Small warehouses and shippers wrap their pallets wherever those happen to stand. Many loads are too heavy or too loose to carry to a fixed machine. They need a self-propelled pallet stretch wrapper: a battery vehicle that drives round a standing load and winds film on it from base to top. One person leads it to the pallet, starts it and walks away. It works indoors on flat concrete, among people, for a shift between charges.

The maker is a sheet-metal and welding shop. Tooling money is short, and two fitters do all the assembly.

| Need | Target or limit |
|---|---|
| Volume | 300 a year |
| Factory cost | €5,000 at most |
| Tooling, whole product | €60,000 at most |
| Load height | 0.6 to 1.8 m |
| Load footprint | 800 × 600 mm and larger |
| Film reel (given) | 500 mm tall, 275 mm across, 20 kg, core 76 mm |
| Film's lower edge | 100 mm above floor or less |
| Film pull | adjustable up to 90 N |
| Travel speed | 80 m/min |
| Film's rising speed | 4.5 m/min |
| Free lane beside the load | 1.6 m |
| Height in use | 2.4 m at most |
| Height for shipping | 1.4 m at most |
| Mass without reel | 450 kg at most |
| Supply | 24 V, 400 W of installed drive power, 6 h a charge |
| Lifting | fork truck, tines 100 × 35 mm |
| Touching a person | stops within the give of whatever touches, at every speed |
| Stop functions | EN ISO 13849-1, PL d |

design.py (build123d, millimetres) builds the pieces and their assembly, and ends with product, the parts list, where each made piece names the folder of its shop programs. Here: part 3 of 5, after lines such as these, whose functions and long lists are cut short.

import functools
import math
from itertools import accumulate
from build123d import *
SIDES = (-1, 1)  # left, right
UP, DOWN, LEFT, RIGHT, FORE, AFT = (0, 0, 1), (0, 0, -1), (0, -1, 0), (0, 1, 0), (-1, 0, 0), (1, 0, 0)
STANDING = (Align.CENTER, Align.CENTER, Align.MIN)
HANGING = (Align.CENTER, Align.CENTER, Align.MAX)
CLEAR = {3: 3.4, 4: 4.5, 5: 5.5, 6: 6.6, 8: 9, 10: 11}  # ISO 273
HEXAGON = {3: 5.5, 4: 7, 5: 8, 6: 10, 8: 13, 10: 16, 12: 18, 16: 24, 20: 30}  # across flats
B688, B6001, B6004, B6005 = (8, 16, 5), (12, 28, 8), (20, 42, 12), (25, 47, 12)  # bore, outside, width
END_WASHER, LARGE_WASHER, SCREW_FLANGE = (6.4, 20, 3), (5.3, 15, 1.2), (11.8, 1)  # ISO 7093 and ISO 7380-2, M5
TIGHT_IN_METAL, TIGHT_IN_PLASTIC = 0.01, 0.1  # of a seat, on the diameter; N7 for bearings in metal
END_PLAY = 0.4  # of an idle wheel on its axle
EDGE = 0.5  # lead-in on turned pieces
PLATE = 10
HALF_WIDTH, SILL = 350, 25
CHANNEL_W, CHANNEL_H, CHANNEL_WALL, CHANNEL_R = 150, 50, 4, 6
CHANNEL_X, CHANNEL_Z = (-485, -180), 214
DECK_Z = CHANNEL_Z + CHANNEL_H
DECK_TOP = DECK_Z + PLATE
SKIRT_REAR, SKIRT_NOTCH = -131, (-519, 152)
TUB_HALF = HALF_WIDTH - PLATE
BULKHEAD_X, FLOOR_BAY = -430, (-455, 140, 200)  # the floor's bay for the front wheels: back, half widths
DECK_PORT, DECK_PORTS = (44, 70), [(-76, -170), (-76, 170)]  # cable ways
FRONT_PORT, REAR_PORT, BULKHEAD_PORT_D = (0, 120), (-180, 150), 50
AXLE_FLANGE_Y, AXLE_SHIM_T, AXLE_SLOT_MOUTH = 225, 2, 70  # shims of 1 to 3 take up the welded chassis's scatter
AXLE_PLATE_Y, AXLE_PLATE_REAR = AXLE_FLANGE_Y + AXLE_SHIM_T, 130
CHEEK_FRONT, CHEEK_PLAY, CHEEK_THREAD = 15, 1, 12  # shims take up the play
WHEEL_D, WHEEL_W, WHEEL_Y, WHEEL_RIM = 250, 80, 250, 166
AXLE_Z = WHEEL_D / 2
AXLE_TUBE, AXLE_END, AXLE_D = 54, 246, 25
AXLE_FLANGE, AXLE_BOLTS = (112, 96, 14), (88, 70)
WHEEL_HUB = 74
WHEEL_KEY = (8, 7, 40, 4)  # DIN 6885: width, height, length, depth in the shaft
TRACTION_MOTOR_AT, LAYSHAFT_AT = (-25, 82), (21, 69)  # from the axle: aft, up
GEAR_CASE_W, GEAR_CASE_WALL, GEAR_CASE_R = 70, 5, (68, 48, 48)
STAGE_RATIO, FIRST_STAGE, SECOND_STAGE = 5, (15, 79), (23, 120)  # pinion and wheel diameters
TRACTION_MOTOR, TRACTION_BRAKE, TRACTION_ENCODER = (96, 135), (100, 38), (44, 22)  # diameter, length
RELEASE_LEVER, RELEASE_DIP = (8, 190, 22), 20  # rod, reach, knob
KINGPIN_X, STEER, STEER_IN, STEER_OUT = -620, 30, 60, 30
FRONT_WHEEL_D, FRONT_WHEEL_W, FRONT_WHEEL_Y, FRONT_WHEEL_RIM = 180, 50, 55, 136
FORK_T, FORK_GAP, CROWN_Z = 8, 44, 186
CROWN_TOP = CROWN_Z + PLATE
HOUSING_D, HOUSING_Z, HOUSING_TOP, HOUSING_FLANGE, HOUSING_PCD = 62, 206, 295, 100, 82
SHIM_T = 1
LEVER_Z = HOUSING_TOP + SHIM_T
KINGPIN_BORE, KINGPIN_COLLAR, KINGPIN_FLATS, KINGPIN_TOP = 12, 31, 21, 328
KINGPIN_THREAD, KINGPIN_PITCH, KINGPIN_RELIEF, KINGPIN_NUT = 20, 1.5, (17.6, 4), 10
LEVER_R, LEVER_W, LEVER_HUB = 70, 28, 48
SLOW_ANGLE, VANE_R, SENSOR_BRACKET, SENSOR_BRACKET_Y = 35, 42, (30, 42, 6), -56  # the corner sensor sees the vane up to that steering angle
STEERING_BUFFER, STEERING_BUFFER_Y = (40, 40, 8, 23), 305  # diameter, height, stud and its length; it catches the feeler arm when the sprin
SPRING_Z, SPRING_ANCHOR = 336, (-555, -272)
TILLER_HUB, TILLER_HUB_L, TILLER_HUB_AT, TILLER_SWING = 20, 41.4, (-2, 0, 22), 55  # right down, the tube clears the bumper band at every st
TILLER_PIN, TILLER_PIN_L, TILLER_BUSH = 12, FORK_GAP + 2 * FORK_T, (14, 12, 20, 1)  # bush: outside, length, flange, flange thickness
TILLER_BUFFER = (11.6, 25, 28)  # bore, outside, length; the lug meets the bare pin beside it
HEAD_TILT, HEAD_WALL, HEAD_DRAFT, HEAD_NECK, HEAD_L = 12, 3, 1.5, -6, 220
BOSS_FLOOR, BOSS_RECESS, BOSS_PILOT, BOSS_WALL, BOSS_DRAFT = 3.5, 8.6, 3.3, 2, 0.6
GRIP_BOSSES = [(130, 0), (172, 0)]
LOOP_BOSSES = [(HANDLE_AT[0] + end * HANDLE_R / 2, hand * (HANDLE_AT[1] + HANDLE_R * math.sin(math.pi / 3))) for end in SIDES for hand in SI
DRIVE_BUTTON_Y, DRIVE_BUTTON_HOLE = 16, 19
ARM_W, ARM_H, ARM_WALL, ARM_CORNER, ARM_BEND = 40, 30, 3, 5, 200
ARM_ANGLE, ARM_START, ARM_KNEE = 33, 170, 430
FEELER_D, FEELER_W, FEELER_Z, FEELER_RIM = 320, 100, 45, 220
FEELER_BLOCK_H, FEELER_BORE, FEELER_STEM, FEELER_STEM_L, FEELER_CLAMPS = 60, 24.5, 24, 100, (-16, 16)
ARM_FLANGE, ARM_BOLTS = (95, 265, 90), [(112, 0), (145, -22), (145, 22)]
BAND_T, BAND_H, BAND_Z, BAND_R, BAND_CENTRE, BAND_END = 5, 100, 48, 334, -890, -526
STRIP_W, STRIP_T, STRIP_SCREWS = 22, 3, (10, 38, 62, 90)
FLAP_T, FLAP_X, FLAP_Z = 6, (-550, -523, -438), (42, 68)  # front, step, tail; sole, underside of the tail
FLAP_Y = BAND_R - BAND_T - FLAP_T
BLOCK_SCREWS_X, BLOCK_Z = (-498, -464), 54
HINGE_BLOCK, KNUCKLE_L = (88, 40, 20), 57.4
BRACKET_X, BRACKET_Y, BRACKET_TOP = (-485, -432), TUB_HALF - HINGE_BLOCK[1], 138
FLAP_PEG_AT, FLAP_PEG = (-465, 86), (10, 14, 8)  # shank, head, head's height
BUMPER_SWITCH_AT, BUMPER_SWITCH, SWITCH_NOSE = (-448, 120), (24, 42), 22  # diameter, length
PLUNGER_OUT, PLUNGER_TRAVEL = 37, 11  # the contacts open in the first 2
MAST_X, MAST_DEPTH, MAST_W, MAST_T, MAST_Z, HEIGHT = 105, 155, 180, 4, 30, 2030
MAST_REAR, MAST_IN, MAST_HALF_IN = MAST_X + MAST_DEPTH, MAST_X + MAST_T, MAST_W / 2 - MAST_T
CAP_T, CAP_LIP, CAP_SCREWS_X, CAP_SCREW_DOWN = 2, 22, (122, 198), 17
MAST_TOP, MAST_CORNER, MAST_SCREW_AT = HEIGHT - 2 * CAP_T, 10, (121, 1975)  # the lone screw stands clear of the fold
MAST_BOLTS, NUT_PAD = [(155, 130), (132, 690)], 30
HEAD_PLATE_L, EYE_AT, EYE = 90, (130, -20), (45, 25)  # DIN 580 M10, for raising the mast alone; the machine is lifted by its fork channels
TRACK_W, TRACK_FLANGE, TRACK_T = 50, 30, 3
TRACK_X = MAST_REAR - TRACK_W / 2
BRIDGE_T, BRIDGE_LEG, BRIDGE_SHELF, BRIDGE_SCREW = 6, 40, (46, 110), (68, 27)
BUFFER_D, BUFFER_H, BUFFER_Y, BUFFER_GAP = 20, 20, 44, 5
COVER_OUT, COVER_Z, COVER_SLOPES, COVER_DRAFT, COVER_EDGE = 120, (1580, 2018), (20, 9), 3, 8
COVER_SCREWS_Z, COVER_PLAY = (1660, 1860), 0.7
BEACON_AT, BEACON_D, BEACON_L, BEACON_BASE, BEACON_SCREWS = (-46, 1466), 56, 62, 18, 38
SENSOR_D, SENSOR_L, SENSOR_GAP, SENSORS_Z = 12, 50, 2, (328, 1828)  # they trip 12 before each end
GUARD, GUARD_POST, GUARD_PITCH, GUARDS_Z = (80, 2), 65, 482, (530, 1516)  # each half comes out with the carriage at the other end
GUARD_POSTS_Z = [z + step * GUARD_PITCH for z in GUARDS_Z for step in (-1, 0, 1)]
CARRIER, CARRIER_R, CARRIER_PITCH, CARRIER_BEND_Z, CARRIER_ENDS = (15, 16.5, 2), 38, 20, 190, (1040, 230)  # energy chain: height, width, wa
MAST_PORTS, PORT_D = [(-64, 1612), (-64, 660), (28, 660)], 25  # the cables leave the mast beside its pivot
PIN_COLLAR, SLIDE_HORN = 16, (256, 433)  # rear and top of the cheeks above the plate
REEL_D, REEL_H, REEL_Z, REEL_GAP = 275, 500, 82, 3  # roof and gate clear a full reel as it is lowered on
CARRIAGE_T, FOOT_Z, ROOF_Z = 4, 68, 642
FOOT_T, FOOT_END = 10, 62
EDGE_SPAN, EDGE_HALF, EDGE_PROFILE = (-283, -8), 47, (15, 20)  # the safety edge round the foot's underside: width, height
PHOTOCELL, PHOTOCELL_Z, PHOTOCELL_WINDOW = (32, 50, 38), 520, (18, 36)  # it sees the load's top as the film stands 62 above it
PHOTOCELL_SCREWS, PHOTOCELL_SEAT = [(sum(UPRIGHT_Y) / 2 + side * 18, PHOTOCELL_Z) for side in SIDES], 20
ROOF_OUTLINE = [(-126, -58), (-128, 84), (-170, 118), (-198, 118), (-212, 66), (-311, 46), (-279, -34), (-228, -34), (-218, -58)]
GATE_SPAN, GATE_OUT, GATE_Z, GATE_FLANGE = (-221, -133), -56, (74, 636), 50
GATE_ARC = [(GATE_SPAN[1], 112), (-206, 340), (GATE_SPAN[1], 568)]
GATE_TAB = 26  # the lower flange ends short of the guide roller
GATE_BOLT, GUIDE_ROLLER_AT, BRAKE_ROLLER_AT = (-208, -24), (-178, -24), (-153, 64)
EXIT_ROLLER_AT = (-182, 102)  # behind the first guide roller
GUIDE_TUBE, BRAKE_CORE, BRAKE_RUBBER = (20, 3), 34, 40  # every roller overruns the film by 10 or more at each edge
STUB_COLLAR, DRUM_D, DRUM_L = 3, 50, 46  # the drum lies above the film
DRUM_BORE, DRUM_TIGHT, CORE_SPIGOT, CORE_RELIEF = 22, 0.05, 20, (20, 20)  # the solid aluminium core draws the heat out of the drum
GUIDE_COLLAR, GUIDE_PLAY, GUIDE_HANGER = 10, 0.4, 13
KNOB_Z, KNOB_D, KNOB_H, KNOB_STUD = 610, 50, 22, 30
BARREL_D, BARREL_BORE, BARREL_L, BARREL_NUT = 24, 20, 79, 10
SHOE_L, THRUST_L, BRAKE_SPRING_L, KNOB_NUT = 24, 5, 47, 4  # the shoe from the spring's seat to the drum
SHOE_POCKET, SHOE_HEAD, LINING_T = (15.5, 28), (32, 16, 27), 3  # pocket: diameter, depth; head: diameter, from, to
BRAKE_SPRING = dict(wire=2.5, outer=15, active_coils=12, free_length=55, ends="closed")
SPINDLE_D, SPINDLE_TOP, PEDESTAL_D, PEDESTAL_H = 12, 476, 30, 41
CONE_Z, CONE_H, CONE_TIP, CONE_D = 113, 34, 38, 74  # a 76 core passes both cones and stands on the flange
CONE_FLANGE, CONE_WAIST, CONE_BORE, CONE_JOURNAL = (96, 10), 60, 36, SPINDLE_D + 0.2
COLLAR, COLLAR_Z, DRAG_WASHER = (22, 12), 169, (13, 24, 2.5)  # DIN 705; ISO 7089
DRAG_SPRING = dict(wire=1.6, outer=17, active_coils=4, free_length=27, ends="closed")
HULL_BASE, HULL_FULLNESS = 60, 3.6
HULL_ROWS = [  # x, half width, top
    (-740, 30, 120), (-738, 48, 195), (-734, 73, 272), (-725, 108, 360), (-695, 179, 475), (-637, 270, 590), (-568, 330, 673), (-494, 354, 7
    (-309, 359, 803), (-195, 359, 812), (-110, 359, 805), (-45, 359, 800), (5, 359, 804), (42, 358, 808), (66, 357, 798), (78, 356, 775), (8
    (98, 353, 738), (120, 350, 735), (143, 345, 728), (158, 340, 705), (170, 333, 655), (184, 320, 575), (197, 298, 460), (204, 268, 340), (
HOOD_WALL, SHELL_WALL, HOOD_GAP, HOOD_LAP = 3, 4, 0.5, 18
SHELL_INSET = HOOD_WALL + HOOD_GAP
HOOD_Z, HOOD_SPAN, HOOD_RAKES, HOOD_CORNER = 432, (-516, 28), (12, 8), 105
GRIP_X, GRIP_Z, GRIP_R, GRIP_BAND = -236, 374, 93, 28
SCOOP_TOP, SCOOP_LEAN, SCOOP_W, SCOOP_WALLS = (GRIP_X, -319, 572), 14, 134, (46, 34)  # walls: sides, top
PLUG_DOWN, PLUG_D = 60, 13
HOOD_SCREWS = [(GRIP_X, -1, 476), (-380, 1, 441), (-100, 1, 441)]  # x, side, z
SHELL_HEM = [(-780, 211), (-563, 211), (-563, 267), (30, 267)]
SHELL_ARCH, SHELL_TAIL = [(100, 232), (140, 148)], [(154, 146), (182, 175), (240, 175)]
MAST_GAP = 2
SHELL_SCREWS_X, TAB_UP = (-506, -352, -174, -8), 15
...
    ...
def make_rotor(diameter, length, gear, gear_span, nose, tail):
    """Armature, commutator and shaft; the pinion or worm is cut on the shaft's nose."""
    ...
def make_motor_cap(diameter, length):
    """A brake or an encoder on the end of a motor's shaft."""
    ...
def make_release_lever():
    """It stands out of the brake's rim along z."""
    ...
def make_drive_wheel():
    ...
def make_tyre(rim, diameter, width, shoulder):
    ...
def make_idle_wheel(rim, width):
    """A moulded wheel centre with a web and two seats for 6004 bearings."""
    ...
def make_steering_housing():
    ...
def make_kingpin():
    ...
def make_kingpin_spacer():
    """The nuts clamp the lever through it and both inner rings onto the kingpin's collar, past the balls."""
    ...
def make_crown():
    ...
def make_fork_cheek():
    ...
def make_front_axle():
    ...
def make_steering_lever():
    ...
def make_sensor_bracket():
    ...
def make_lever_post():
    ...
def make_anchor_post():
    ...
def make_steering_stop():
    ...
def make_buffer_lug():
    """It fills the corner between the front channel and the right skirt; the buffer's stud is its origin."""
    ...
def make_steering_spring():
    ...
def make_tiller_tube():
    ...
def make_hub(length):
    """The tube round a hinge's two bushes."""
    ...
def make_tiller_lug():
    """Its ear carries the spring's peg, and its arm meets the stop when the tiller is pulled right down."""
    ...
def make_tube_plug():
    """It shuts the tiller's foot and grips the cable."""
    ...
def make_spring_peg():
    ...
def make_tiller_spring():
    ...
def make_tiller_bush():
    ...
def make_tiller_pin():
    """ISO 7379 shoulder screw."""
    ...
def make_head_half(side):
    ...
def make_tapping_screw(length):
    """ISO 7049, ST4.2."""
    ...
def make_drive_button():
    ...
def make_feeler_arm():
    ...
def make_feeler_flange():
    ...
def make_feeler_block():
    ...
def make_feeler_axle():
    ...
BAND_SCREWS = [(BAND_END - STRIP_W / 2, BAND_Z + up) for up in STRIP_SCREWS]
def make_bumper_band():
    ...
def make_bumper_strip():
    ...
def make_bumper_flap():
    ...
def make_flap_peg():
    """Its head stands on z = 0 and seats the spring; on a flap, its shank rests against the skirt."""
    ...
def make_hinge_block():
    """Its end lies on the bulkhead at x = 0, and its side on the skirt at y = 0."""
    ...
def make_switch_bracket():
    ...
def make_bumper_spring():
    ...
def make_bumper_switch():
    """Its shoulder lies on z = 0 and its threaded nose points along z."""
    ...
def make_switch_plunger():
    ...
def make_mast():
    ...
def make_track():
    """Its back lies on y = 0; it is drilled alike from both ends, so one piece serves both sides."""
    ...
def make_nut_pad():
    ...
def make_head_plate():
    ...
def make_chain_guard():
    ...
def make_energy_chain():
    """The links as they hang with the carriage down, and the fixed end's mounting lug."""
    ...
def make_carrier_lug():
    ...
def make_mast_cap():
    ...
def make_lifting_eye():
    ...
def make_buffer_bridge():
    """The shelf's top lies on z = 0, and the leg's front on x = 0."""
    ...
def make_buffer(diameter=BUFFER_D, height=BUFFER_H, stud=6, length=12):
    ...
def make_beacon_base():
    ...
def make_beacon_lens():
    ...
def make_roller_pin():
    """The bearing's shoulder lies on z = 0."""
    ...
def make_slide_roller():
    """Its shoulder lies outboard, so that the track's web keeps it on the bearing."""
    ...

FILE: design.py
def make_safety_edge():
    """A rubber switching profile with two corner pieces; it hangs from z = 0."""
    (start, end), (width, height) = EDGE_SPAN, EDGE_PROFILE
    right = [(end, EDGE_HALF), (start, EDGE_HALF), (start, EDGE_HALF - width), (end - width, EDGE_HALF - width)]
    with BuildPart() as edge:
        extrude(outline(right + [(x, -y) for x, y in reversed(right)]), -height)
        fillet(edge.edges().group_by(Axis.Z)[0], width / 3)
    return edge.part


def make_roof_plate():
    with BuildPart() as plate:
        with BuildSketch() as face:
            add(outline(ROOF_OUTLINE))
            Circle(REEL_D / 2 + REEL_GAP, mode=Mode.SUBTRACT)
            fillet(face.vertices(), CARRIAGE_T)
            with Locations(GATE_BOLT, GUIDE_ROLLER_AT, EXIT_ROLLER_AT, BRAKE_ROLLER_AT):
                Circle(CLEAR[6] / 2, mode=Mode.SUBTRACT)
        extrude(amount=CARRIAGE_T)
    return plate.part


def make_film_gate():
    low, high, face = GATE_Z[0] + CARRIAGE_T / 2, GATE_Z[1] - CARRIAGE_T / 2, GATE_OUT + CARRIAGE_T / 2
    with BuildPart() as gate:
        section = folded([(GATE_OUT + GATE_FLANGE, low), (face, low), (face, high), (GATE_OUT + GATE_FLANGE, high)], CARRIAGE_T)
        extrude(Plane.YZ.offset(GATE_SPAN[0]) * section, GATE_SPAN[1] - GATE_SPAN[0], dir=AFT)
        with BuildSketch(Plane.XZ):
            with BuildLine():
                ThreePointArc(GATE_ARC)
                Line(GATE_ARC[0], GATE_ARC[-1])
            make_face()
            with Locations([(BRAKE_ROLLER_AT[0], z) for z in (KNOB_Z, sum(GATE_Z) - KNOB_Z)]):
                Circle(CLEAR[8] / 2)
        extrude(amount=-GATE_OUT, both=True, mode=Mode.SUBTRACT)
        with Locations((GATE_SPAN[0] + GATE_TAB, GATE_OUT, GATE_Z[0])):
            Box(span(GATE_SPAN), GATE_FLANGE, 2 * CARRIAGE_T + 1, align=Align.MIN, mode=Mode.SUBTRACT)
        with Locations((GATE_SPAN[1], GATE_OUT, GATE_Z[0])):
            Box(span(GATE_SPAN) - GATE_TAB - CARRIAGE_T, CARRIAGE_T, 2 * CARRIAGE_T + 1, align=(Align.MAX, Align.MIN, Align.MIN))
        Hole(REEL_D / 2 + REEL_GAP, ROOF_Z)
        with Locations(GATE_BOLT, GUIDE_ROLLER_AT):
            Hole(CLEAR[6] / 2, ROOF_Z)
    return gate.part


def make_stub_axle():
    end = STUB_COLLAR + 14
    with BuildPart() as stub:
        revolve(half_section((6, 0), (PIN_COLLAR, 0), (PIN_COLLAR, STUB_COLLAR), (B6001[0], STUB_COLLAR), (B6001[0], end), (6, end)), Axis.Z)
    return stub.part


def make_brake_core():
    seat, depth = B6001[1] - 2 * TIGHT_IN_METAL, B6001[2]
    (relief, floor), spigot, top = CORE_RELIEF, DRUM_BORE + DRUM_TIGHT, BRAKE_CORE_L + CORE_SPIGOT
    with BuildPart() as core:
        revolve(half_section((seat, 0), (BRAKE_CORE, 0), (BRAKE_CORE, BRAKE_CORE_L), (spigot, BRAKE_CORE_L), (spigot, top), (0, top),
                             (0, floor + 0.3 * relief), (relief, floor), (relief, depth), (seat, depth)), Axis.Z)
    return core.part


def make_brake_drum():
    seat, depth = B6001[1] - TIGHT_IN_METAL, B6001[2]
    with BuildPart() as drum:
        revolve(half_section((seat, 0), (DRUM_D, 0), (DRUM_D, DRUM_L), (DRUM_BORE, DRUM_L), (DRUM_BORE, depth), (seat, depth)), Axis.Z)
    return drum.part


def make_roller_sleeve():
    return make_ring(BRAKE_CORE, BRAKE_RUBBER, BRAKE_CORE_L - 2)


def make_guide_roller():
    diameter, wall = GUIDE_TUBE
    with BuildPart() as roller:
        add(make_ring(diameter - 2 * wall, diameter, GUIDE_TUBE_L))
        with Locations((0, 0, 0), (0, 0, GUIDE_TUBE_L)):
            Hole((B688[1] - TIGHT_IN_METAL) / 2, B688[2])
    return roller.part


def make_guide_stub(collar=STUB_COLLAR):
    seat, end = B688[0], collar + B688[2] + 1
    with BuildPart() as stub:
        revolve(half_section((5, 0), (GUIDE_COLLAR + 4, 0), (GUIDE_COLLAR + 4, collar - 1), (GUIDE_COLLAR, collar - 1), (GUIDE_COLLAR, collar), (seat, collar), (seat, end), (5, end)), Axis.Z)
    return stub.part


def make_guide_hanger():
    return make_guide_stub(GUIDE_HANGER)


def make_brake_barrel():
    with BuildPart() as barrel:
        revolve(half_section((8, 0), (BARREL_D, 0), (BARREL_D, BARREL_L), (BARREL_BORE, BARREL_L), (BARREL_BORE, BARREL_NUT), (8, BARREL_NUT - 0.3 * (BARREL_BORE - 8))), Axis.Z)
    return barrel.part


def make_shoe_blank():
    """The spring's seat lies on z = 0, at the bottom of the pocket in the stem."""
    (pocket, depth), (head, neck, face), stem = SHOE_POCKET, SHOE_HEAD, BARREL_BORE - 0.2
    with BuildPart() as blank:
        revolve(half_section((pocket, -depth), (stem, -depth), (stem, neck), (head, neck), (head, face), (0, face), (0, 0.3 * pocket), (pocket, 0)), Axis.Z)
    return blank.part


def make_brake_shoe():
    with BuildPart() as shoe:
        add(make_shoe_blank())
        with Locations(at((0, 0, SHOE_L + DRUM_D / 2), AFT)):
            Hole(DRUM_D / 2 + LINING_T)
    return shoe.part


def make_brake_lining():
    """A disc of flexible lining, as it lies bonded in the shoe's saddle."""
    with BuildPart() as lining:
        with BuildSketch(Plane.YZ), Locations((0, SHOE_L + DRUM_D / 2)):
            Circle(DRUM_D / 2 + LINING_T)
            Circle(DRUM_D / 2, mode=Mode.SUBTRACT)
        extrude(amount=SHOE_HEAD[0], both=True)
        Cylinder(SHOE_HEAD[0] / 2, SHOE_L + DRUM_D / 2, align=STANDING, mode=Mode.INTERSECT)
    return lining.part


def make_thrust_disc():
    with BuildPart() as disc:
        revolve(half_section((0, 0), (BARREL_BORE - 0.2, 0), (BARREL_BORE - 0.2, THRUST_L), (0, THRUST_L)), Axis.Z)
    return disc.part


def make_brake_spring():
    return make_coil(BRAKE_SPRING, BRAKE_SPRING_L)


def make_brake_knob():
    with BuildPart() as knob:
        revolve(half_section((0, -KNOB_STUD), (8, -KNOB_STUD), (8, 0), (20, 0), (22, KNOB_H - 12), (KNOB_D, KNOB_H - 12), (KNOB_D, KNOB_H - 3), (KNOB_D - 6, KNOB_H), (28, KNOB_H), (26, KNOB_H - 2), (0, KNOB_H - 2)), Axis.Z)
        with PolarLocations(KNOB_D / 2 + 2.5, 12):
            Hole(4)
    return knob.part


def make_pedestal():
    """It ends short of the cone, which slides down the spindle as the drag ring wears."""
    with BuildPart() as pedestal:
        revolve(half_section((SPINDLE_D, 0), (PEDESTAL_D, 0), (PEDESTAL_D, PEDESTAL_H), (SPINDLE_D, PEDESTAL_H)), Axis.Z)
    return pedestal.part


def make_spindle():
    length = SPINDLE_TOP - FOOT_Z
    with BuildPart() as spindle:
        revolve(half_section(*tapped_end(6, 0, 12)[::-1], (SPINDLE_D, 0), (SPINDLE_D, length), *tapped_end(6, length, -12)), Axis.Z)
    return spindle.part


def make_lower_cone():
    """It runs plain on the spindle from z = 0 up; below, the waist and the reel's flange hang round the pedestal."""
    flange, ledge, sole = CONE_FLANGE[0], REEL_Z - CONE_Z, REEL_Z - CONE_Z - CONE_FLANGE[1]
    with BuildPart() as cone:
        revolve(half_section((CONE_BORE, sole), (flange, sole), (flange, ledge), (CONE_D, ledge), (CONE_D, 6), (CONE_TIP, CONE_H), (0, CONE_H), (0, 0), (CONE_BORE, 0)), Axis.Z)
        revolve(half_section((CONE_WAIST, ledge), (CONE_D, ledge), (CONE_D, 0), (CONE_WAIST, 0), edge=0), Axis.Z, mode=Mode.SUBTRACT)
        with Locations((0, 0, CONE_H)):
            CounterSinkHole(CONE_JOURNAL / 2, CONE_JOURNAL / 2 + EDGE, counter_sink_angle=90)
    return cone.part


def make_upper_cone():
    with BuildPart() as cone:
        revolve(half_section((32, 0), (CONE_D, 0), (CONE_D, 6), (CONE_TIP, CONE_H), (CONE_JOURNAL, CONE_H), (CONE_JOURNAL, COLLAR[1] + 1), (32, COLLAR[1] + 1)), Axis.Z)
    return cone.part


def make_collar():
    with BuildPart() as collar:
        revolve(half_section((SPINDLE_D, 0), (COLLAR[0], 0), COLLAR, (SPINDLE_D, COLLAR[1])), Axis.Z)
        with Locations(at((0, -COLLAR[0] / 2, COLLAR[1] / 2), LEFT)):
            Hole(6 / 2, COLLAR[0] / 2)
    return collar.part


DRAG_SPRING_Z = CONE_Z + CONE_H + DRAG_WASHER[2]
UPPER_CONE_Z = SPINDLE_TOP - CONE_H - 0.3


def make_drag_spring():
    return make_coil(DRAG_SPRING, COLLAR_Z - DRAG_SPRING_Z)


def make_photocell():
    """Its back lies on x = 0, and its lens looks along y at the load."""
    depth, length, height = PHOTOCELL
    with BuildPart() as cell:
        with BuildSketch(Plane.YZ):
            RectangleRounded(length, height, 3)
        extrude(amount=depth)
        with Locations([at((depth, y - PHOTOCELL_PLACE.position.Y, 0), AFT) for y, _ in PHOTOCELL_SCREWS]):
            CounterBoreHole(CLEAR[4] / 2, 4, depth - PHOTOCELL_SEAT)
        with Locations([at((25, length / 2, side * 7), RIGHT) for side in SIDES]):
            Cylinder(5, 3)
    return cell.part


# Covers

@functools.cache
def hull(inset):
    """The body that hood and shell are cut from, inset from the hood's outer face: superelliptic arches along a spline through the rows."""
    rows = [Vector(row) for row in HULL_ROWS]
    knots = [0, *accumulate((b - a).length ** 0.8 for a, b in zip(rows, rows[1:]))]
    guide = Edge.make_spline(rows, parameters=knots).geom_adaptor()
    rays = [(math.cos(step * math.pi / 50), abs(math.sin(step * math.pi / 50))) for step in range(51)]
    arch = [Vector(c, s) / (abs(c) ** HULL_FULLNESS + s ** HULL_FULLNESS) ** (1 / HULL_FULLNESS) for c, s in rays]
    grid = []
    for station in [a + (b - a) * step / 5 for a, b in zip(knots, knots[1:]) for step in range(5)] + knots[-1:]:
        (x, half, top), slope = Vector(guide.Value(station)), Vector(guide.DN(station, 1))
        grid.append([])
        for c, s, _ in arch:
            out, up = math.copysign(abs(c) ** (HULL_FULLNESS - 1), c) / half, s ** (HULL_FULLNESS - 1) / (top - HULL_BASE)
            normal = Vector(-out * c * slope.Y - up * s * slope.Z, out * slope.X, up * slope.X).normalized()
            grid[-1].append(Vector(x, half * c, HULL_BASE + (top - HULL_BASE) * s) - normal * inset)
    for end in (0, -1):
        grid[end] = [Vector(grid[end][0].X, point.Y, point.Z) for point in grid[end]]
    skin = Face.make_surface_from_array_of_points(grid, tol=0.05, min_deg=3, max_deg=3)
    nose, left, right, tail = skin.edges().sort_by(Axis.X)
    chords = [Edge.make_line(end @ 0, end @ 1) for end in (nose, tail)]
    return Solid(Shell([skin, Face(Wire([nose, chords[0]])), Face(Wire([tail, chords[1]])), Face(Wire([left, right, *chords]))])).fix()

@functools.cache
def on_hull(x, side, z, inset=0):
    """A place on the hull's flank, with z pointing out of it."""
    point, normal = max(hull(inset).find_intersection_points(Axis((x, 0, z), RIGHT)), key=lambda hit: side * hit[0].Y)
    return at(point, normal)


def shell_tabs():
    """Each tab stands on the deck, turned square to the shell's inner face."""
    seats = [on_hull(x, side, DECK_TOP + TAB_UP, SHELL_INSET + SHELL_WALL) * Pos(0, 0, -0.2) for side in SIDES for x in SHELL_SCREWS_X]
    return [Pos(seat.position) * Rot(0, 0, math.degrees(math.atan2(-way(seat).X, way(seat).Y))) * Pos(-TAB_SEAT.position) for seat in seats]


def shell_screws():
    return [tab * TAB_SEAT * Pos(0, 0, SHELL_WALL + 0.22) for tab in shell_tabs()]


def tab_screws():
    return [tuple(spot(tab, 0, -TAB_SLOT_AT))[:2] for tab in shell_tabs()]


def hood_outline(inset):
    """The hood as seen from the side, with the finger grip in its lower edge."""
    front, rear, low = HOOD_SPAN[0] + inset, HOOD_SPAN[1] - inset, HOOD_Z + inset
    rise = 900 - low
    with BuildSketch(mode=Mode.PRIVATE) as sketch:
        add(outline([(front, low), (rear, low), (rear + rise * tan(HOOD_RAKES[1]), 900), (front - rise * tan(HOOD_RAKES[0]), 900)]))
        fillet(sketch.vertices().group_by(Axis.Y)[0], HOOD_CORNER - inset)
        with Locations((GRIP_X, GRIP_Z)):
            Circle(GRIP_R + inset, mode=Mode.SUBTRACT)
        fillet([corner for corner in sketch.vertices() if abs(corner.X - GRIP_X) < GRIP_R], 15)
    return sketch.sketch


def shell_outline():
    with BuildSketch(mode=Mode.PRIVATE) as sketch:
        with BuildLine():
            Polyline(SHELL_ARCH[-1], *SHELL_TAIL, (SHELL_TAIL[-1][0], 880), (SHELL_HEM[0][0], 880), *SHELL_HEM)
            ThreePointArc(SHELL_HEM[-1], *SHELL_ARCH)
        make_face()
        fillet(sketch.vertices(), 9)
        add(hood_outline(HOOD_LAP), mode=Mode.SUBTRACT)
    return sketch.sketch


@functools.cache
def hood_body(inset):
    """The hull with the panel's plinth and pocket, and the scoop round the grip."""
    half_x, half_y = (size / 2 + PANEL_RIM for size in PANEL_SIZE)
    with BuildPart() as body:
        add(hull(inset))
        with BuildPart() as plinth:
            for depth in (0, PLINTH_DEPTH):
                near, aside, far = (depth / tan(slope) - inset * tan(slope / 2) for slope in PLINTH_SLOPES)
                with BuildSketch(Plane(PANEL * Pos(0, (far - near) / 2, -inset - depth))):
                    Rectangle(2 * (half_x + aside), 2 * half_y + near + far)
            loft(ruled=True)
            chamfer(plinth.faces().sort_by(Axis(PANEL))[-1].edges(), PANEL_RIM - 1 - inset / 4)
        with BuildSketch(Plane(PANEL * Rot(90, 0, 0))):
            feet = [side * (half_x + 2 + inset * tan(slope / 2)) for side, slope in zip(SIDES, CHEEK_SLOPES)]
            add(outline([(feet[0], -inset), (feet[1], -inset), (feet[1] + 80 / tan(CHEEK_SLOPES[1]), 80 - inset), (feet[0] - 80 / tan(CHEEK_SLOPES[0]), 80 - inset)]))
        extrude(amount=300, both=True, mode=Mode.SUBTRACT)
        with BuildPart(mode=Mode.SUBTRACT):
            for height in (0, 25):
                aside, above = (height / tan(slope) + inset * tan(slope / 2) for slope in SCOOP_WALLS)
                with BuildSketch(Plane(SCOOP * Pos(0, above - 150, height - inset))):
                    SlotOverall(300, SCOOP_W + 2 * aside, rotation=90)
            loft(ruled=True)
            with Locations(at((GRIP_X, -HALF_WIDTH + 40, GRIP_Z), LEFT, DOWN)):
                radius = GRIP_R + GRIP_BAND + 34 - inset * math.sqrt(2)
                Cone(radius, radius - 80, 80, align=STANDING, mode=Mode.SUBTRACT)
    return body.part


def make_hood():
    with BuildPart() as hood:
        add(hood_body(0))
        extrude(Plane.XZ * hood_outline(0), 2 * HALF_WIDTH, both=True, mode=Mode.INTERSECT)
        add(hood_body(HOOD_WALL), mode=Mode.SUBTRACT)
        with BuildSketch(Plane(PANEL_AT)):
            RectangleRounded(*PANEL_WINDOW)
        extrude(amount=PANEL_SIZE[1] / 2, both=True, mode=Mode.SUBTRACT)
        with BuildSketch(Plane(PANEL)):
            with Locations(corners(*PANEL_STUDS)):
                Circle(CLEAR[5] / 2)
        with BuildSketch(Plane(SCOOP * Pos(0, -PLUG_DOWN))):
            Circle(PLUG_D / 2)
        with BuildSketch(*[Plane(on_hull(*screw)) for screw in HOOD_SCREWS]):
            Circle(HOOD_HOLE / 2)
        extrude(amount=HOOD_WALL + 1, both=True, mode=Mode.SUBTRACT)
    return hood.part


def make_shell():
    with BuildPart() as shell:
        add(hull(SHELL_INSET))
        extrude(Plane.XZ * shell_outline(), 2 * HALF_WIDTH, both=True, mode=Mode.INTERSECT)
        add(hull(SHELL_INSET + SHELL_WALL), mode=Mode.SUBTRACT)
        Box(2 * MAST_REAR, MAST_W + 2 * MAST_GAP, HEIGHT, align=(Align.MIN, Align.CENTER, Align.MIN), mode=Mode.SUBTRACT)
        with BuildSketch(Plane(INLET_FACE * Pos(INLET_PANEL_AT[0], 0, 25))):
            RectangleRounded(*INLET_WINDOW)
        extrude(amount=15, both=True, mode=Mode.SUBTRACT)
        with Locations(shell_screws()):
            Hole(CLEAR[6] / 2, 2 * SHELL_WALL)
        with Locations([on_hull(*screw) for screw in HOOD_SCREWS]):
            Hole(INSERT_D / 2, 3 * SHELL_WALL)
    return shell.part


COVER_NOSE_R = (MAST_W / 2 - COVER_OUT * tan(COVER_DRAFT)) / tan(45 - COVER_DRAFT / 2)
COVER_MOUTH = Pos(0, 0, COVER_Z[0]) * Rot(0, COVER_SLOPES[0], 0)
COVER_TABS = [at((MAST_X, side * (MAST_W / 2 - HOOD_WALL - COVER_PLAY), z), FORE, (0, 0, side)) for side in SIDES for z in COVER_SCREWS_Z]


def head_cover_body(inset):
    """A half barrel that stands forward from x = 0 and runs on behind it and below the cover's mouth."""
    half = MAST_W / 2 - inset
    with BuildPart() as body:
        with BuildSketch(Plane.XY.offset(COVER_Z[0] - 60)):
            with BuildLine():
                nose = CenterArc((COVER_NOSE_R - COVER_OUT, 0), COVER_NOSE_R - inset, 90 + COVER_DRAFT, 180 - 2 * COVER_DRAFT)
                Polyline(nose @ 0, (30, half + 30 * tan(COVER_DRAFT)), (30, -half - 30 * tan(COVER_DRAFT)), nose @ 1)
            make_face()
        extrude(amount=COVER_Z[1] - COVER_Z[0] + 100, dir=UP)
        split(bisect_by=Plane(Pos(0, 0, COVER_Z[1]) * Rot(0, -COVER_SLOPES[1], 0) * Pos(0, 0, -inset)), keep=Keep.BOTTOM)
        fillet(body.faces().sort_by(Axis.Z)[-1].edges().sort_by(Axis.X)[:-1], COVER_EDGE - inset)
    return body.part


def make_head_cover():
    with BuildPart() as cover:
        add(head_cover_body(0))
        split(bisect_by=Plane.YZ.offset(-0.5), keep=Keep.BOTTOM)
        split(bisect_by=Plane(COVER_MOUTH))
        add(head_cover_body(HOOD_WALL), mode=Mode.SUBTRACT)
        with Locations([Pos(-MAST_X, 0, 0) * tab * TAB_SEAT for tab in COVER_TABS]):
            Hole(CLEAR[5] / 2, 2 * HOOD_WALL)
    return cover.part


def make_lock_plug():
    with BuildPart() as plug:
        revolve(half_section((0, -7), (PLUG_D, -7), (PLUG_D, 0), (PLUG_D + 5, 0), (PLUG_D + 4, 1.5), (0, 2), edge=0), Axis.Z)
    return plug.part


def make_shell_insert():
    """A rivet nut as set: its bulge stands on z = 0, inside the shell."""
    head, lip = INSERT_HEAD
    with BuildPart() as insert:
        revolve(half_section((5, -INSERT_L), (head, -INSERT_L), (head, lip - INSERT_L), (INSERT_D, lip - INSERT_L), (INSERT_D, 0), (11, 0), (11, 1.3), (5, 1.3), edge=0), Axis.Z)
    return insert.part


# Control panel

def make_panel_plate():
    with BuildPart() as plate:
        with BuildSketch():
            RectangleRounded(*PANEL_SIZE, 3)
            with Locations(SCREEN_AT):
                RectangleRounded(SCREEN_BODY[0] + 1, SCREEN_BODY[1] + 1, 2, mode=Mode.SUBTRACT)
            with Locations(corners(*SCREEN_SCREWS, SCREEN_AT)):
                Circle(CLEAR[4] / 2, mode=Mode.SUBTRACT)
            with Locations(RESET_AT, STOP_AT):
                Circle(BUTTON_HOLE / 2, mode=Mode.SUBTRACT)
        extrude(amount=PANEL_T)
    return plate.part


def make_panel_gasket():
    with BuildPart() as gasket:
        with BuildSketch():
            RectangleRounded(*PANEL_SIZE, 3)
            RectangleRounded(*(size - 2 * GASKET_W for size in PANEL_SIZE), 3, mode=Mode.SUBTRACT)
            with Locations(corners(*PANEL_STUDS)):
                Circle(CLEAR[4] / 2, mode=Mode.SUBTRACT)
        extrude(amount=GASKET_T)
    return gasket.part


def make_touchscreen():
    with BuildPart() as screen:
        with BuildSketch():
            RectangleRounded(*BEZEL[:2], 16)
        extrude(amount=BEZEL[2])
        fillet(screen.edges().group_by(Axis.Z)[-1], 3)
        with BuildSketch():
            RectangleRounded(*SCREEN_BODY[:2], 4)
        extrude(amount=-SCREEN_BODY[2])
        with Locations((0, 0, BEZEL[2] - 3)):
            Box(*GLASS, 3, align=STANDING, mode=Mode.SUBTRACT)
        with Locations(corners(*SCREEN_SCREWS)):
            Hole(4 / 2, 6)
    return screen.part


def make_screen_glass():
    with BuildPart() as glass:
        Box(GLASS[0] - 2.4, GLASS[1] - 2.4, 2, align=STANDING)
    return glass.part


def make_operator(collar, height):
    """A 22 mm panel switch: collar, threaded neck and contact body."""
    with BuildPart() as body:
        revolve(half_section((0, -42), (21, -42), (21, -16), (22, -16), (22, 0), (collar, 0), (collar, height), (0, height)), Axis.Z)
    return body.part


def make_button_cap(diameter, height):
    with BuildPart() as cap:
        Cylinder(diameter / 2, height, align=STANDING)
        fillet(cap.edges().sort_by(Axis.Z)[-1], height / 2)
    return cap.part


def make_isolator():
    with BuildPart() as isolator:
        add(make_operator(46, 4))
        Cylinder(17, 9, align=STANDING)
        with BuildSketch():
            SlotOverall(40, 10, rotation=90)
        extrude(amount=22)
    return isolator.part


# Batteries and control gear

def make_battery():
    with BuildPart() as battery:
        with BuildSketch():
            RectangleRounded(*BATTERY[:2], 8)
        extrude(amount=BATTERY[2])
        chamfer(battery.edges().filter_by(Axis.Z, reverse=True), 3)
        with Locations([(BATTERY_POST[0], side * BATTERY_POST[1], BATTERY[2]) for side in SIDES]):
            Cylinder(10, BATTERY_POST[2], align=STANDING)
            Hole(8 / 2, 10)
        with Locations([(0, side * BATTERY[1] / 2, BATTERY[2] - 35) for side in SIDES]):
            Box(100, 24, 25, mode=Mode.SUBTRACT)  # hand holds
    return battery.part


def make_finned_unit(width, length, height, screws):
    """A drive or a charger: a finned case on a foot flange with two holes along y."""
    with BuildPart() as unit:
        with BuildSketch():
            RectangleRounded(width, screws + 14, 3)
            with GridLocations(0, screws, 1, 2):
                Circle(CLEAR[5] / 2, mode=Mode.SUBTRACT)
        extrude(amount=FOOT_FLANGE)
        Box(width, length, height, align=STANDING)
        with Locations((0, 0, height)), GridLocations(10, 0, int(width / 10) - 1, 1):
            Box(5, length - 50, 16, mode=Mode.SUBTRACT)
    return unit.part


def make_rail_unit(width, height, depth):
    """A case that clips on the rail, with a terminal step above and below; z = 0 is the rail's foot."""
    rail_w, rail_h, web, thickness = RAIL
    with BuildPart() as unit:
        with BuildSketch(Plane.YZ):
            half = [(rail_w / 2 + 0.1, rail_h), (rail_w / 2 + 0.1, rail_h - thickness), (rail_w / 2 - 0.6, rail_h - thickness), (rail_w / 2 + 0.6, 2), (height / 2, 2), (height / 2, depth - 18), (height / 2 - 18, depth - 18), (height / 2 - 18, depth)]
            add(outline(half + [(-y, z) for y, z in reversed(half)]))
        extrude(amount=width / 2, both=True)
    return unit.part


def make_duct():
    length, width, depth, wall = DUCT
    with BuildPart() as duct:
        with BuildSketch(Plane.YZ):
            Rectangle(width, depth, align=(Align.CENTER, Align.MIN))
            with Locations((0, wall)):
                Rectangle(width - 2 * wall, depth, align=(Align.CENTER, Align.MIN), mode=Mode.SUBTRACT)
        extrude(amount=length / 2, both=True)
        with Locations((0, 0, 3 * wall)), GridLocations(DUCT_PITCH, 0, length // DUCT_PITCH, 1):
            Box(DUCT_SLOT, width, depth, align=STANDING, mode=Mode.SUBTRACT)
        with GridLocations(DUCT_SCREWS, 0, 2, 1):
            Hole(CLEAR[5] / 2)
        with Locations([(0, side * width / 2, depth - 4) for side in SIDES]):
            Box(length, 1, 2, mode=Mode.SUBTRACT)
    return duct.part


def make_duct_lid():
    length, width, _, wall = DUCT
    with BuildPart() as lid:
        with BuildSketch(Plane.YZ):
            half = [(width / 2, 0), (width / 2, -3), (width / 2 - 0.4, -3), (width / 2, -5), (width / 2 + 1, -5), (width / 2 + 1, wall)]
            add(outline(half + [(-y, z) for y, z in reversed(half)]))
        extrude(amount=length / 2, both=True)
    return lid.part


def make_rail():
    width, height, web, thickness = RAIL
    with BuildPart() as rail:
        with BuildSketch(Plane.YZ):
            half = [(web / 2, 0), (web / 2, height - thickness), (width / 2, height - thickness), (width / 2, height), (web / 2 - thickness, height), (web / 2 - thickness, thickness)]
            add(outline(half + [(-y, z) for y, z in reversed(half)]))
        extrude(amount=RAIL_L / 2, both=True)
        with GridLocations(RAIL_SCREWS / 2, 0, 3, 1):
            Hole(CLEAR[5] / 2)
    return rail.part


RAIL_SCREW_SPOTS = [(RAIL_AT[0] + step * RAIL_SCREWS / 2, RAIL_AT[1]) for step in (-1, 0, 1)]
DRIVE_SCREW_SPOTS = [(y, z + side * DRIVE_SCREWS / 2) for y, z in (TRACTION_DRIVE_AT, LIFT_DRIVE_AT) for side in SIDES]
DUCT_SCREW_SPOTS = [(DUCT_AT[0] + side * DUCT_SCREWS / 2, DUCT_AT[1]) for side in SIDES]
GEAR_SCREW_SPOTS = [(side * (MAST_W / 2 + CHEEK_PLAY + PLATE / 2), z) for side in SIDES for z in GEAR_SCREWS_Z]


def make_gear_plate():
    (width, thickness), (low, high) = GEAR_PLATE, GEAR_PLATE_Z
    with BuildPart() as plate:
        with BuildSketch(Plane.YZ), Locations((0, (low + high) / 2)):
            RectangleRounded(width, high - low, PLATE)
        extrude(amount=thickness)
        with BuildSketch(Plane.YZ):
            with Locations(GEAR_SCREW_SPOTS):
                Circle(CLEAR[6] / 2)
            with Locations(RAIL_SCREW_SPOTS + DRIVE_SCREW_SPOTS + DUCT_SCREW_SPOTS):
                Circle(5 / 2)
            with Locations(BOARD_AT), GridLocations(BOARD_HOLES[0] / 2, BOARD_HOLES[1], 3, 2):
                Circle(3 / 2)
        extrude(amount=thickness, mode=Mode.SUBTRACT)
    return plate.part


def make_interface_board():
    with BuildPart() as board:
        with BuildSketch():
            Rectangle(*BOARD[:2])
            with GridLocations(BOARD_HOLES[0] / 2, BOARD_HOLES[1], 3, 2):
                Circle(3.2 / 2, mode=Mode.SUBTRACT)
        extrude(amount=BOARD[2])
    return board.part


def make_standoff(size, length, stud=6):
    with BuildPart() as standoff:
        with BuildSketch():
            RegularPolygon(HEXAGON[size] / 2, 6, major_radius=False)
        extrude(amount=length)
        Cylinder(size / 2, stud, align=HANGING)
        with Locations((0, 0, length)):
            Hole(size / 2, 7)
    return standoff.part


def make_mains_inlet():
    with BuildPart() as inlet:
        with BuildSketch():
            SlotOverall(INLET_SCREWS + 10, INLET_CUT[0] + 3, rotation=90)
            with GridLocations(0, INLET_SCREWS, 1, 2):
                Circle(CLEAR[3] / 2, mode=Mode.SUBTRACT)
        extrude(amount=3)
        with BuildSketch():
            RectangleRounded(INLET_CUT[0] - 0.5, INLET_CUT[1] - 0.5, 2)
        extrude(amount=-18)
        with BuildSketch(Plane.XY.offset(3)):
            RectangleRounded(16.5, 24.5, 2)
            with Locations((-2, -7), (2, 0), (-2, 7)):
                Rectangle(4, 2, mode=Mode.SUBTRACT)
        extrude(amount=-17, mode=Mode.SUBTRACT)
    return inlet.part


if __name__ == "__main__":
    skirt, fork_channel, axle_plate, mast_cheek, cover_tab = make_skirt(), make_fork_channel(), make_axle_plate(), make_mast_cheek(), make_cover_tab()
    half_shaft, drive_wheel, drive_tyre = make_half_shaft(), make_drive_wheel(), make_tyre(WHEEL_RIM, WHEEL_D, WHEEL_W, 14)
    fork_cheek, track, nut_pad, buffer_bridge, buffer = make_fork_cheek(), make_track(), make_nut_pad(), make_buffer_bridge(), make_buffer()
    bumper_flap, bumper_strip, flap_peg, hinge_block, switch_bracket = make_bumper_flap(), make_bumper_strip(), make_flap_peg(), make_hinge_block(), make_switch_bracket()
    roller_pin, slide_roller, shell_tab, stub_axle, battery = make_roller_pin(), make_slide_roller(), make_shell_tab(), make_stub_axle(), make_battery()
    tie_mount, grommet, standoff = make_tie_mount(), make_grommet(PORT_D, MAST_T), make_standoff(3, BOARD_UP)

    front_wheels = [FORK * at((0, side * FRONT_WHEEL_Y, FRONT_WHEEL_D / 2), (0, side, 0)) for side in SIDES]
    feeler_wheel = FEELER * Pos(0, 0, FEELER_Z + FEELER_W) * FLIP
    idle_wheels = [(front_wheels[0], FRONT_WHEEL_W), (front_wheels[1], FRONT_WHEEL_W), (feeler_wheel, FEELER_W)]
    wheel_bearings = [wheel * Pos(0, 0, z) for wheel, width in idle_wheels for z in (0, width - B6004[2])]
    kingpin_bearings = [KINGPIN * Pos(0, 0, z) for z in (HOUSING_Z, HOUSING_TOP - B6005[2])]
    small_bearings = [*SLIDE_ROLLERS, *[end * Pos(0, 0, STUB_COLLAR) for end in BRAKE_ENDS]]
    guide_bearings = [end * Pos(0, 0, z) for end, z in zip(GUIDE_ENDS, (STUB_COLLAR, GUIDE_HANGER + GUIDE_PLAY) * 2)]
    carriage_faces = [(FOOT_Z - FOOT_T, DOWN), (ROOF_Z + CARRIAGE_T, UP)]
    flap_pegs = [at((FLAP_PEG_AT[0], side * y, FLAP_PEG_AT[1]), (0, side * facing, 0)) for side in SIDES for y, facing in ((BRACKET_Y, 1), (FLAP_Y, -1))]
    bumper_switches = [at((BUMPER_SWITCH_AT[0], side * (FLAP_Y - PLUNGER_OUT), BUMPER_SWITCH_AT[1]), (0, side, 0)) for side in SIDES]
    head_seats = [at(seat, (0, 0, side)) for side in SIDES for seat in HEAD_SEATS[side]]
    buffers = [bridge * Pos(-TRACK_W / 2, side * BUFFER_Y, 0) for bridge in BRIDGES for side in SIDES]
    drive_buttons = [TILLER_HEAD * at((HEAD_L, side * DRIVE_BUTTON_Y, 0), AFT) for side in SIDES]
    collars = [CARRIAGE * Pos(0, 0, z) for z in (COLLAR_Z, UPPER_CONE_Z + 1)]
    board_posts = [BOARD_PLACE * place for place in GridLocations(BOARD_HOLES[0] / 2, BOARD_HOLES[1], 3, 2)]
    traction_motor = TRACTION_SHAFT * Pos(0, 0, GEAR_CASE_W / 2)
    sprocket = SPROCKET * Rot(0, 0, 90)
    panel_back = PANEL * Pos(0, 0, GASKET_GAP)
    panel_face = panel_back * Pos(0, 0, PANEL_T)

    assembly = Compound(children=[
        Pos(0, 0, DECK_Z) * make_deck(),  # Deck-1
        *[place * skirt for place in pair(TUB_HALF, PLATE)],  # Side skirt
        *[Pos(x, 0, CHANNEL_Z + CHANNEL_H / 2) * lengthwise(0) * fork_channel for x in CHANNEL_X],  # Fork channel
        Pos(0, 0, SILL) * make_floor(),  # Floor plate-1
        crosswise(BULKHEAD_X) * make_bulkhead(FRONT_PORT),  # Front bulkhead-1
        crosswise(SKIRT_REAR - PLATE) * make_bulkhead(REAR_PORT),  # Rear bulkhead-1
        *[place * axle_plate for place in pair(AXLE_PLATE_Y, PLATE)],  # Axle plate
        crosswise(MAST_X - PLATE) * make_tail_plate(),  # Tail plate-1
        *[place * mast_cheek for place in pair(MAST_W / 2 + CHEEK_PLAY, PLATE)],  # Mast cheek
        *[place * cover_tab for place in COVER_TABS],  # Cover tab
        *[place * shell_tab for place in shell_tabs()],  # Shell tab
        *[Pos(x, y, DECK_TOP + TAB_T) * make_ring(*LARGE_WASHER) for x, y in tab_screws()],  # Tab washer
        *[Pos(x, y, DECK_TOP + TAB_T + LARGE_WASHER[2]) * make_button_screw(5, 12) for x, y in tab_screws()],  # Tab screw
        Pos(BATTERY_X, 0, DECK_TOP) * make_battery_tray(),  # Battery tray-1
        Pos(*INLET_PANEL_AT, DECK_TOP) * make_inlet_panel(),  # Inlet panel-1
        Pos(*SPRING_ANCHOR, DECK_TOP) * make_anchor_post(),  # Anchor post-1
        Pos(*CABLE_POST_AT, DECK_TOP) * make_cable_post(),  # Cable post-1
        *[Pos(x, y, DECK_Z) * make_edge_trim() for x, y in DECK_PORTS],  # Edge trim
        *[place * make_grommet(BULKHEAD_PORT_D, PLATE) for place in (at((SKIRT_REAR, *REAR_PORT), FORE), at((BULKHEAD_X, *FRONT_PORT), AFT))],  # Bulkhead grommet

        AXLE * make_transaxle_case(),  # Transaxle case-1
        AXLE * make_differential(),  # Differential-1
        *[place * make_bevel_pinion() for place in BEVEL_PINIONS],  # Bevel pinion
        AXLE * Pos(*LAYSHAFT_AT) * make_layshaft(),  # Layshaft-1
        *[place * half_shaft for place in HALF_AXLES],  # Half shaft
        *[place * Pos(0, 0, AXLE_END - 7 - B6005[2]) * make_outer_ring(*B6005) for place in HALF_AXLES],  # Axle bearing outer
        *[place * Pos(0, 0, AXLE_END - 7 - B6005[2]) * make_inner_ring(*B6005) for place in HALF_AXLES],  # Axle bearing inner
        *[place * Pos(0, 0, AXLE_END - 6) * make_ring(AXLE_D, B6005[1], 6) for place in HALF_AXLES],  # Axle seal
        traction_motor * make_stator(*TRACTION_MOTOR),  # Traction motor stator-1
        traction_motor * make_rotor(*TRACTION_MOTOR, FIRST_STAGE[0], (-27, -9), GEAR_CASE_W, TRACTION_BRAKE[1] - 6),  # Traction motor rotor-1
        traction_motor * Pos(0, 0, TRACTION_MOTOR[1]) * make_motor_cap(*TRACTION_BRAKE),  # Traction brake-1
        traction_motor * Pos(0, 0, TRACTION_MOTOR[1] + TRACTION_BRAKE[1] / 2) * Rot(0, 0, RELEASE_DIP) * Rot(0, 90, 0) * make_release_lever(),  # Brake release lever-1
        *[Pos(0, 0, AXLE_Z) * place * make_axle_shim() for place in pair(AXLE_FLANGE_Y, AXLE_SHIM_T)],  # Axle shim
        TRACTION_SHAFT * FLIP * Pos(0, 0, GEAR_CASE_W / 2) * make_motor_cap(*TRACTION_ENCODER),  # Traction encoder-1
        *[at((x, side * (AXLE_PLATE_Y + PLATE), z), (0, side, 0)) * make_bolt(10, 25) for side in SIDES for x, z in corners(*AXLE_BOLTS, (0, AXLE_Z))],  # Axle bolt
        *[place * Pos(AXLE_D / 2 - WHEEL_KEY[3], 0, WHEEL_Y + WHEEL_HUB / 2) * make_key(*WHEEL_KEY) for place in HALF_AXLES],  # Wheel key
        *[place * Pos(0, 0, WHEEL_Y) * drive_wheel for place in HALF_AXLES],  # Drive wheel
        *[place * Pos(0, 0, WHEEL_Y) * drive_tyre for place in HALF_AXLES],  # Drive tyre
        *[place * Pos(0, 0, WHEEL_Y + WHEEL_HUB) * make_ring(8.4, 36, 3) for place in HALF_AXLES],  # Hub washer
        *[place * Pos(0, 0, WHEEL_Y + WHEEL_HUB + 3) * make_button_screw(8, 16) for place in HALF_AXLES],  # Hub screw

        KINGPIN * make_steering_housing(),  # Steering housing-1
        *[Pos(x, y, DECK_TOP) * make_cap_screw(8, 20) for x, y in HOUSING_SCREWS],  # Housing screw
        *[place * make_outer_ring(*B6005) for place in kingpin_bearings],  # Kingpin bearing outer
        *[place * make_inner_ring(*B6005) for place in kingpin_bearings],  # Kingpin bearing inner
        LEVER * make_kingpin(),  # Kingpin-1
        LEVER * make_kingpin_spacer(),  # Kingpin spacer-1
        FORK * Pos(0, 0, CROWN_Z) * make_crown(),  # Fork crown-1
        *[FORK * place * fork_cheek for place in pair(FORK_GAP / 2, FORK_T)],  # Fork cheek
        FORK * at((0, 0, FRONT_WHEEL_D / 2), LEFT) * make_front_axle(),  # Front axle-1
        FORK * TILLER_STOP * Pos(0, 0, FORK_GAP + FORK_T) * make_tiller_pin(),  # Tiller stop-1
        FORK * TILLER_STOP * make_ring(*TILLER_BUFFER),  # Tiller buffer-1
        LEVER * Pos(0, 0, HOUSING_TOP) * make_ring(B6005[0] + 0.1, KINGPIN_COLLAR, SHIM_T),  # Kingpin shim-1
        LEVER * Pos(0, 0, LEVER_Z) * make_steering_lever(),  # Steering lever-1
        LEVER * Pos(LEVER_R, 0, LEVER_Z + FORK_T) * make_lever_post(),  # Lever post-1
        *[LEVER * Pos(0, 0, LEVER_Z + FORK_T + z) * make_nut(KINGPIN_THREAD, KINGPIN_NUT) for z in (0, KINGPIN_NUT)],  # Kingpin nut
        Pos(STEERING_STOP) * make_steering_stop(),  # Steering stop-1
        crosswise(BUFFER_LUG_X) * Pos(STEERING_BUFFER_Y, ARM_Z) * make_buffer_lug(),  # Buffer lug-1
        at((BUFFER_LUG_X, STEERING_BUFFER_Y, ARM_Z), FORE) * make_buffer(*STEERING_BUFFER),  # Steering buffer-1
        at(STEERING_HOOKS[0], span(STEERING_HOOKS), span(STEERING_HOOKS).cross(Vector(UP))) * make_steering_spring(),  # Steering spring-1
        Pos(KINGPIN_X, 0, DECK_TOP) * lengthwise(SENSOR_BRACKET_Y) * make_sensor_bracket(),  # Sensor bracket-1
        CORNER_SENSOR * make_pin(SENSOR_D, SENSOR_L),  # Corner sensor-1
        *[place * make_idle_wheel(FRONT_WHEEL_RIM, FRONT_WHEEL_W) for place in front_wheels],  # Front wheel
        *[place * make_tyre(FRONT_WHEEL_RIM, FRONT_WHEEL_D, FRONT_WHEEL_W, 12) for place in front_wheels],  # Front tyre
        *[place * make_outer_ring(*B6004) for place in wheel_bearings],  # Wheel bearing outer
        *[place * make_inner_ring(*B6004) for place in wheel_bearings],  # Wheel bearing inner
        *[wheel * Pos(0, 0, width + END_PLAY) * make_ring(8.4, 24, 2) for wheel, width in idle_wheels],  # Axle washer
        *[wheel * Pos(0, 0, width + END_PLAY + 2) * make_button_screw(8, 16) for wheel, width in idle_wheels],  # Axle screw

        FORK * make_tiller_tube(),  # Tiller tube-1
        TILLER_HINGE * make_hub(TILLER_HUB_L),  # Tiller hub-1
        FORK * TILLER_LUG * make_tiller_lug(),  # Tiller lug-1
        FORK * TILLER_FOOT * make_tube_plug(),  # Tube plug-1
        *[place * make_spring_peg() for place in SPRING_PEGS],  # Spring peg
        at(TILLER_HOOKS[0], span(TILLER_HOOKS), span(TILLER_HOOKS).cross(way(TILLER_HINGE))) * make_tiller_spring(),  # Tiller spring-1
        *[TILLER_HINGE * turn * Pos(0, 0, TILLER_HUB_L / 2) * make_tiller_bush() for turn in (Rot(), FLIP)],  # Tiller bush

        TILLER_HINGE * Pos(0, 0, FORK_GAP / 2 + FORK_T) * make_tiller_pin(),  # Tiller pin-1
        TILLER_HINGE * FLIP * Pos(0, 0, FORK_GAP / 2 + FORK_T) * make_lock_nut(10),  # Tiller nut-1
        FORK * TILLER_STOP * FLIP * Pos(0, 0, FORK_T) * make_lock_nut(10),  # Tiller nut-2
        TILLER_HEAD * make_head_half(-1),  # Lower head half-1
        TILLER_HEAD * make_head_half(1),  # Upper head half-1
        *[TILLER_HEAD * place * make_ring(5.3, 10, 1) for place in head_seats],  # Head washer
        *[TILLER_HEAD * place * Pos(0, 0, 1) * make_lock_nut(5) for place in head_seats[:2]],  # Head nut
        *[TILLER_HEAD * place * Pos(0, 0, 1) * make_button_screw(5, 55) for place in head_seats[2:]],  # Head screw
        *[TILLER_HEAD * at((x, y, -BOSS_FLOOR), DOWN) * make_tapping_screw(9.5) for x, y in LOOP_BOSSES],  # Loop screw
        *[TILLER_HEAD * at((x, y, -BOSS_FLOOR), DOWN) * make_tapping_screw(16) for x, y in GRIP_BOSSES],  # Grip screw
        *[place * make_drive_button() for place in drive_buttons],  # Drive button
        *[place * Pos(0, 0, -HEAD_WALL - 3.33) * make_ring(DRIVE_BUTTON_HOLE, 25, 3) for place in drive_buttons],  # Drive button nut

        FORK * FEELER_ARM * Pos(0, 0, CROWN_TOP) * make_feeler_flange(),  # Feeler flange-1
        *[FORK * FEELER_ARM * Pos(x, y, CROWN_Z) * FLIP * make_cap_screw(8, 20) for x, y in ARM_BOLTS],  # Feeler screw
        FORK * FEELER_ARM * Pos(ARM_START, 0, ARM_Z) * make_feeler_arm(),  # Feeler arm-1
        FEELER * Pos(0, 0, ARM_Z) * make_feeler_block(),  # Feeler block-1
        FEELER * Pos(0, 0, FEELER_Z) * make_feeler_axle(),  # Feeler axle-1
        *[FEELER * at((FEELER_STEM / 2 + 20, 0, ARM_Z + z), AFT) * make_bolt(8, 20) for z in FEELER_CLAMPS],  # Feeler clamp bolt
        *[FEELER * at((ARM_W / 2, 0, ARM_Z + z), AFT) * make_nut(8, 4) for z in FEELER_CLAMPS],  # Feeler lock nut
        feeler_wheel * make_idle_wheel(FEELER_RIM, FEELER_W),  # Feeler wheel-1
        feeler_wheel * make_tyre(FEELER_RIM, FEELER_D, FEELER_W, 25),  # Feeler tyre-1

        Pos(BAND_CENTRE, 0, BAND_Z) * make_bumper_band(),  # Bumper band-1
        *[Pos(BAND_END - STRIP_W / 2, 0, BAND_Z) * place * bumper_strip for place in pair(BAND_R, STRIP_T)],  # Bumper strip
        *[at((x, side * (BAND_R + STRIP_T), z), (0, side, 0)) * make_button_screw(5, 16) for side in SIDES for x, z in BAND_SCREWS],  # Band screw
        *[place * bumper_flap for place in pair(FLAP_Y, FLAP_T)],  # Bumper flap
        *[place * make_hub(KNUCKLE_L) for place in FLAP_HINGES],  # Flap knuckle
        *[place * turn * Pos(0, 0, KNUCKLE_L / 2) * make_tiller_bush() for place in FLAP_HINGES for turn in (FLIP, Rot())],  # Flap bush
        *[place * Pos(0, 0, TILLER_PIN_L / 2) * make_tiller_pin() for place in FLAP_HINGES],  # Flap pin
        *[place * flap_peg for place in flap_pegs],  # Flap peg
        *[Pos(BULKHEAD_X, 0, BLOCK_Z) * turn * Pos(0, -TUB_HALF) * hinge_block for turn in (Rot(), FLIP)],  # Hinge block
        *[at((x, side * HALF_WIDTH, BLOCK_Z), (0, side, 0)) * make_button_screw(5, 20) for side in SIDES for x in BLOCK_SCREWS_X],  # Block screw
        *[place * switch_bracket for place in pair(BRACKET_Y - FLAP_T, FLAP_T)],  # Switch bracket
        *[place * make_bumper_spring() for place in flap_pegs[::2]],  # Bumper spring
        *[place * Pos(0, 0, y - FLAP_Y + PLUNGER_OUT) * make_nut(SENSOR_D, 6) for place in bumper_switches for y in (BRACKET_Y - FLAP_T - 6, BRACKET_Y)],  # Switch nut
        *[place * make_bumper_switch() for place in bumper_switches],  # Bumper switch
        *[place * make_switch_plunger() for place in bumper_switches],  # Switch plunger

        make_mast(),  # Mast-1
        *[Pos(TRACK_X, 0, (MAST_Z + MAST_TOP) / 2) * turn * Pos(0, -MAST_HALF_IN, 0) * track for turn in (Rot(), FLIP)],  # Track
        *[at((x, side * MAST_HALF_IN, z), (0, -side, 0)) * nut_pad for side in SIDES for x, z in MAST_BOLTS],  # Nut pad
        *[at((x, side * (MAST_W / 2 + CHEEK_PLAY + PLATE), z), (0, side, 0)) * make_bolt(10, 25) for side in SIDES for x, z in MAST_BOLTS],  # Mast bolt
        *[at((x, side * MAST_W / 2, z), (0, side, 0), FORE) * make_mast_shim() for side in SIDES for x, z in MAST_BOLTS],  # Mast shim
        Pos(MAST_IN, 0, MAST_TOP - PLATE) * make_head_plate(),  # Head plate-1
        *[crosswise(MAST_IN + GUARD_POST) * Pos(0, z) * Rot(0, 0, turn) * make_chain_guard() for z, turn in zip(GUARDS_Z, (0, 180))],  # Chain guard
        *[at((MAST_IN, 0, z), AFT) * make_standoff(4, GUARD_POST, MAST_T) for z in GUARD_POSTS_Z],  # Guard post
        *[at((MAST_IN + GUARD_POST + GUARD[1], 0, z), AFT) * make_button_screw(4, 8) for z in GUARD_POSTS_Z],  # Guard screw
        make_energy_chain(),  # Energy chain-1
        CARRIER_LUGS[1] * make_carrier_lug(),  # Energy chain end-1
        *[place * Pos(0, 0, CARRIER[2]) * make_button_screw(4, 6) for place in CARRIER_LUGS],  # Lug screw
        Pos(MAST_X, 0, HEIGHT) * make_mast_cap(),  # Mast cap-1
        *[at((x, side * (MAST_W / 2 + CAP_T), HEIGHT - CAP_SCREW_DOWN), (0, side, 0)) * make_button_screw(4, 6) for side in SIDES for x in CAP_SCREWS_X],  # Cap screw
        at((MAST_SCREW_AT[0], -MAST_W / 2, MAST_SCREW_AT[1]), LEFT) * make_button_screw(4, 6),  # Mast screw-1
        Pos(*EYE_AT, MAST_TOP) * make_lifting_eye(),  # Lifting eye-1
        *[place * buffer_bridge for place in BRIDGES],  # Buffer bridge
        *[place * at((BRIDGE_T, side * BRIDGE_SCREW[0], -BRIDGE_SCREW[1]), AFT) * make_button_screw(5, 16) for place in BRIDGES for side in SIDES],  # Bridge screw
        *[place * at((-TRACK_T, side * BRIDGE_SCREW[0], -BRIDGE_SCREW[1]), FORE) * make_lock_nut(5) for place in BRIDGES for side in SIDES],  # Bridge nut
        *[place * buffer for place in buffers],  # Rubber buffer
        Pos(MAST_X, 0, 0) * make_head_cover(),  # Head cover-1
        *[tab * TAB_SEAT * Pos(0, 0, HOOD_WALL + 0.55) * make_button_screw(5, 10) for tab in COVER_TABS],  # Cover screw
        at((MAST_X, *BEACON_AT), FORE, UP) * make_beacon_base(),  # Beacon base-1
        at((MAST_X - BEACON_BASE, *BEACON_AT), FORE) * make_beacon_lens(),  # Beacon lens-1
        *[at((MAST_IN, BEACON_AT[0], BEACON_AT[1] + side * BEACON_SCREWS / 2), AFT) * make_cap_screw(4, 12) for side in SIDES],  # Beacon screw
        *[at((SENSOR_TIP, SENSOR_Y, z), FORE) * make_pin(SENSOR_D, SENSOR_L) for z in SENSORS_Z],  # Limit sensor
        *[at((MAST_X, SENSOR_Y, z), FORE) * make_nut(SENSOR_D, 6) for z in SENSORS_Z],  # Sensor nut
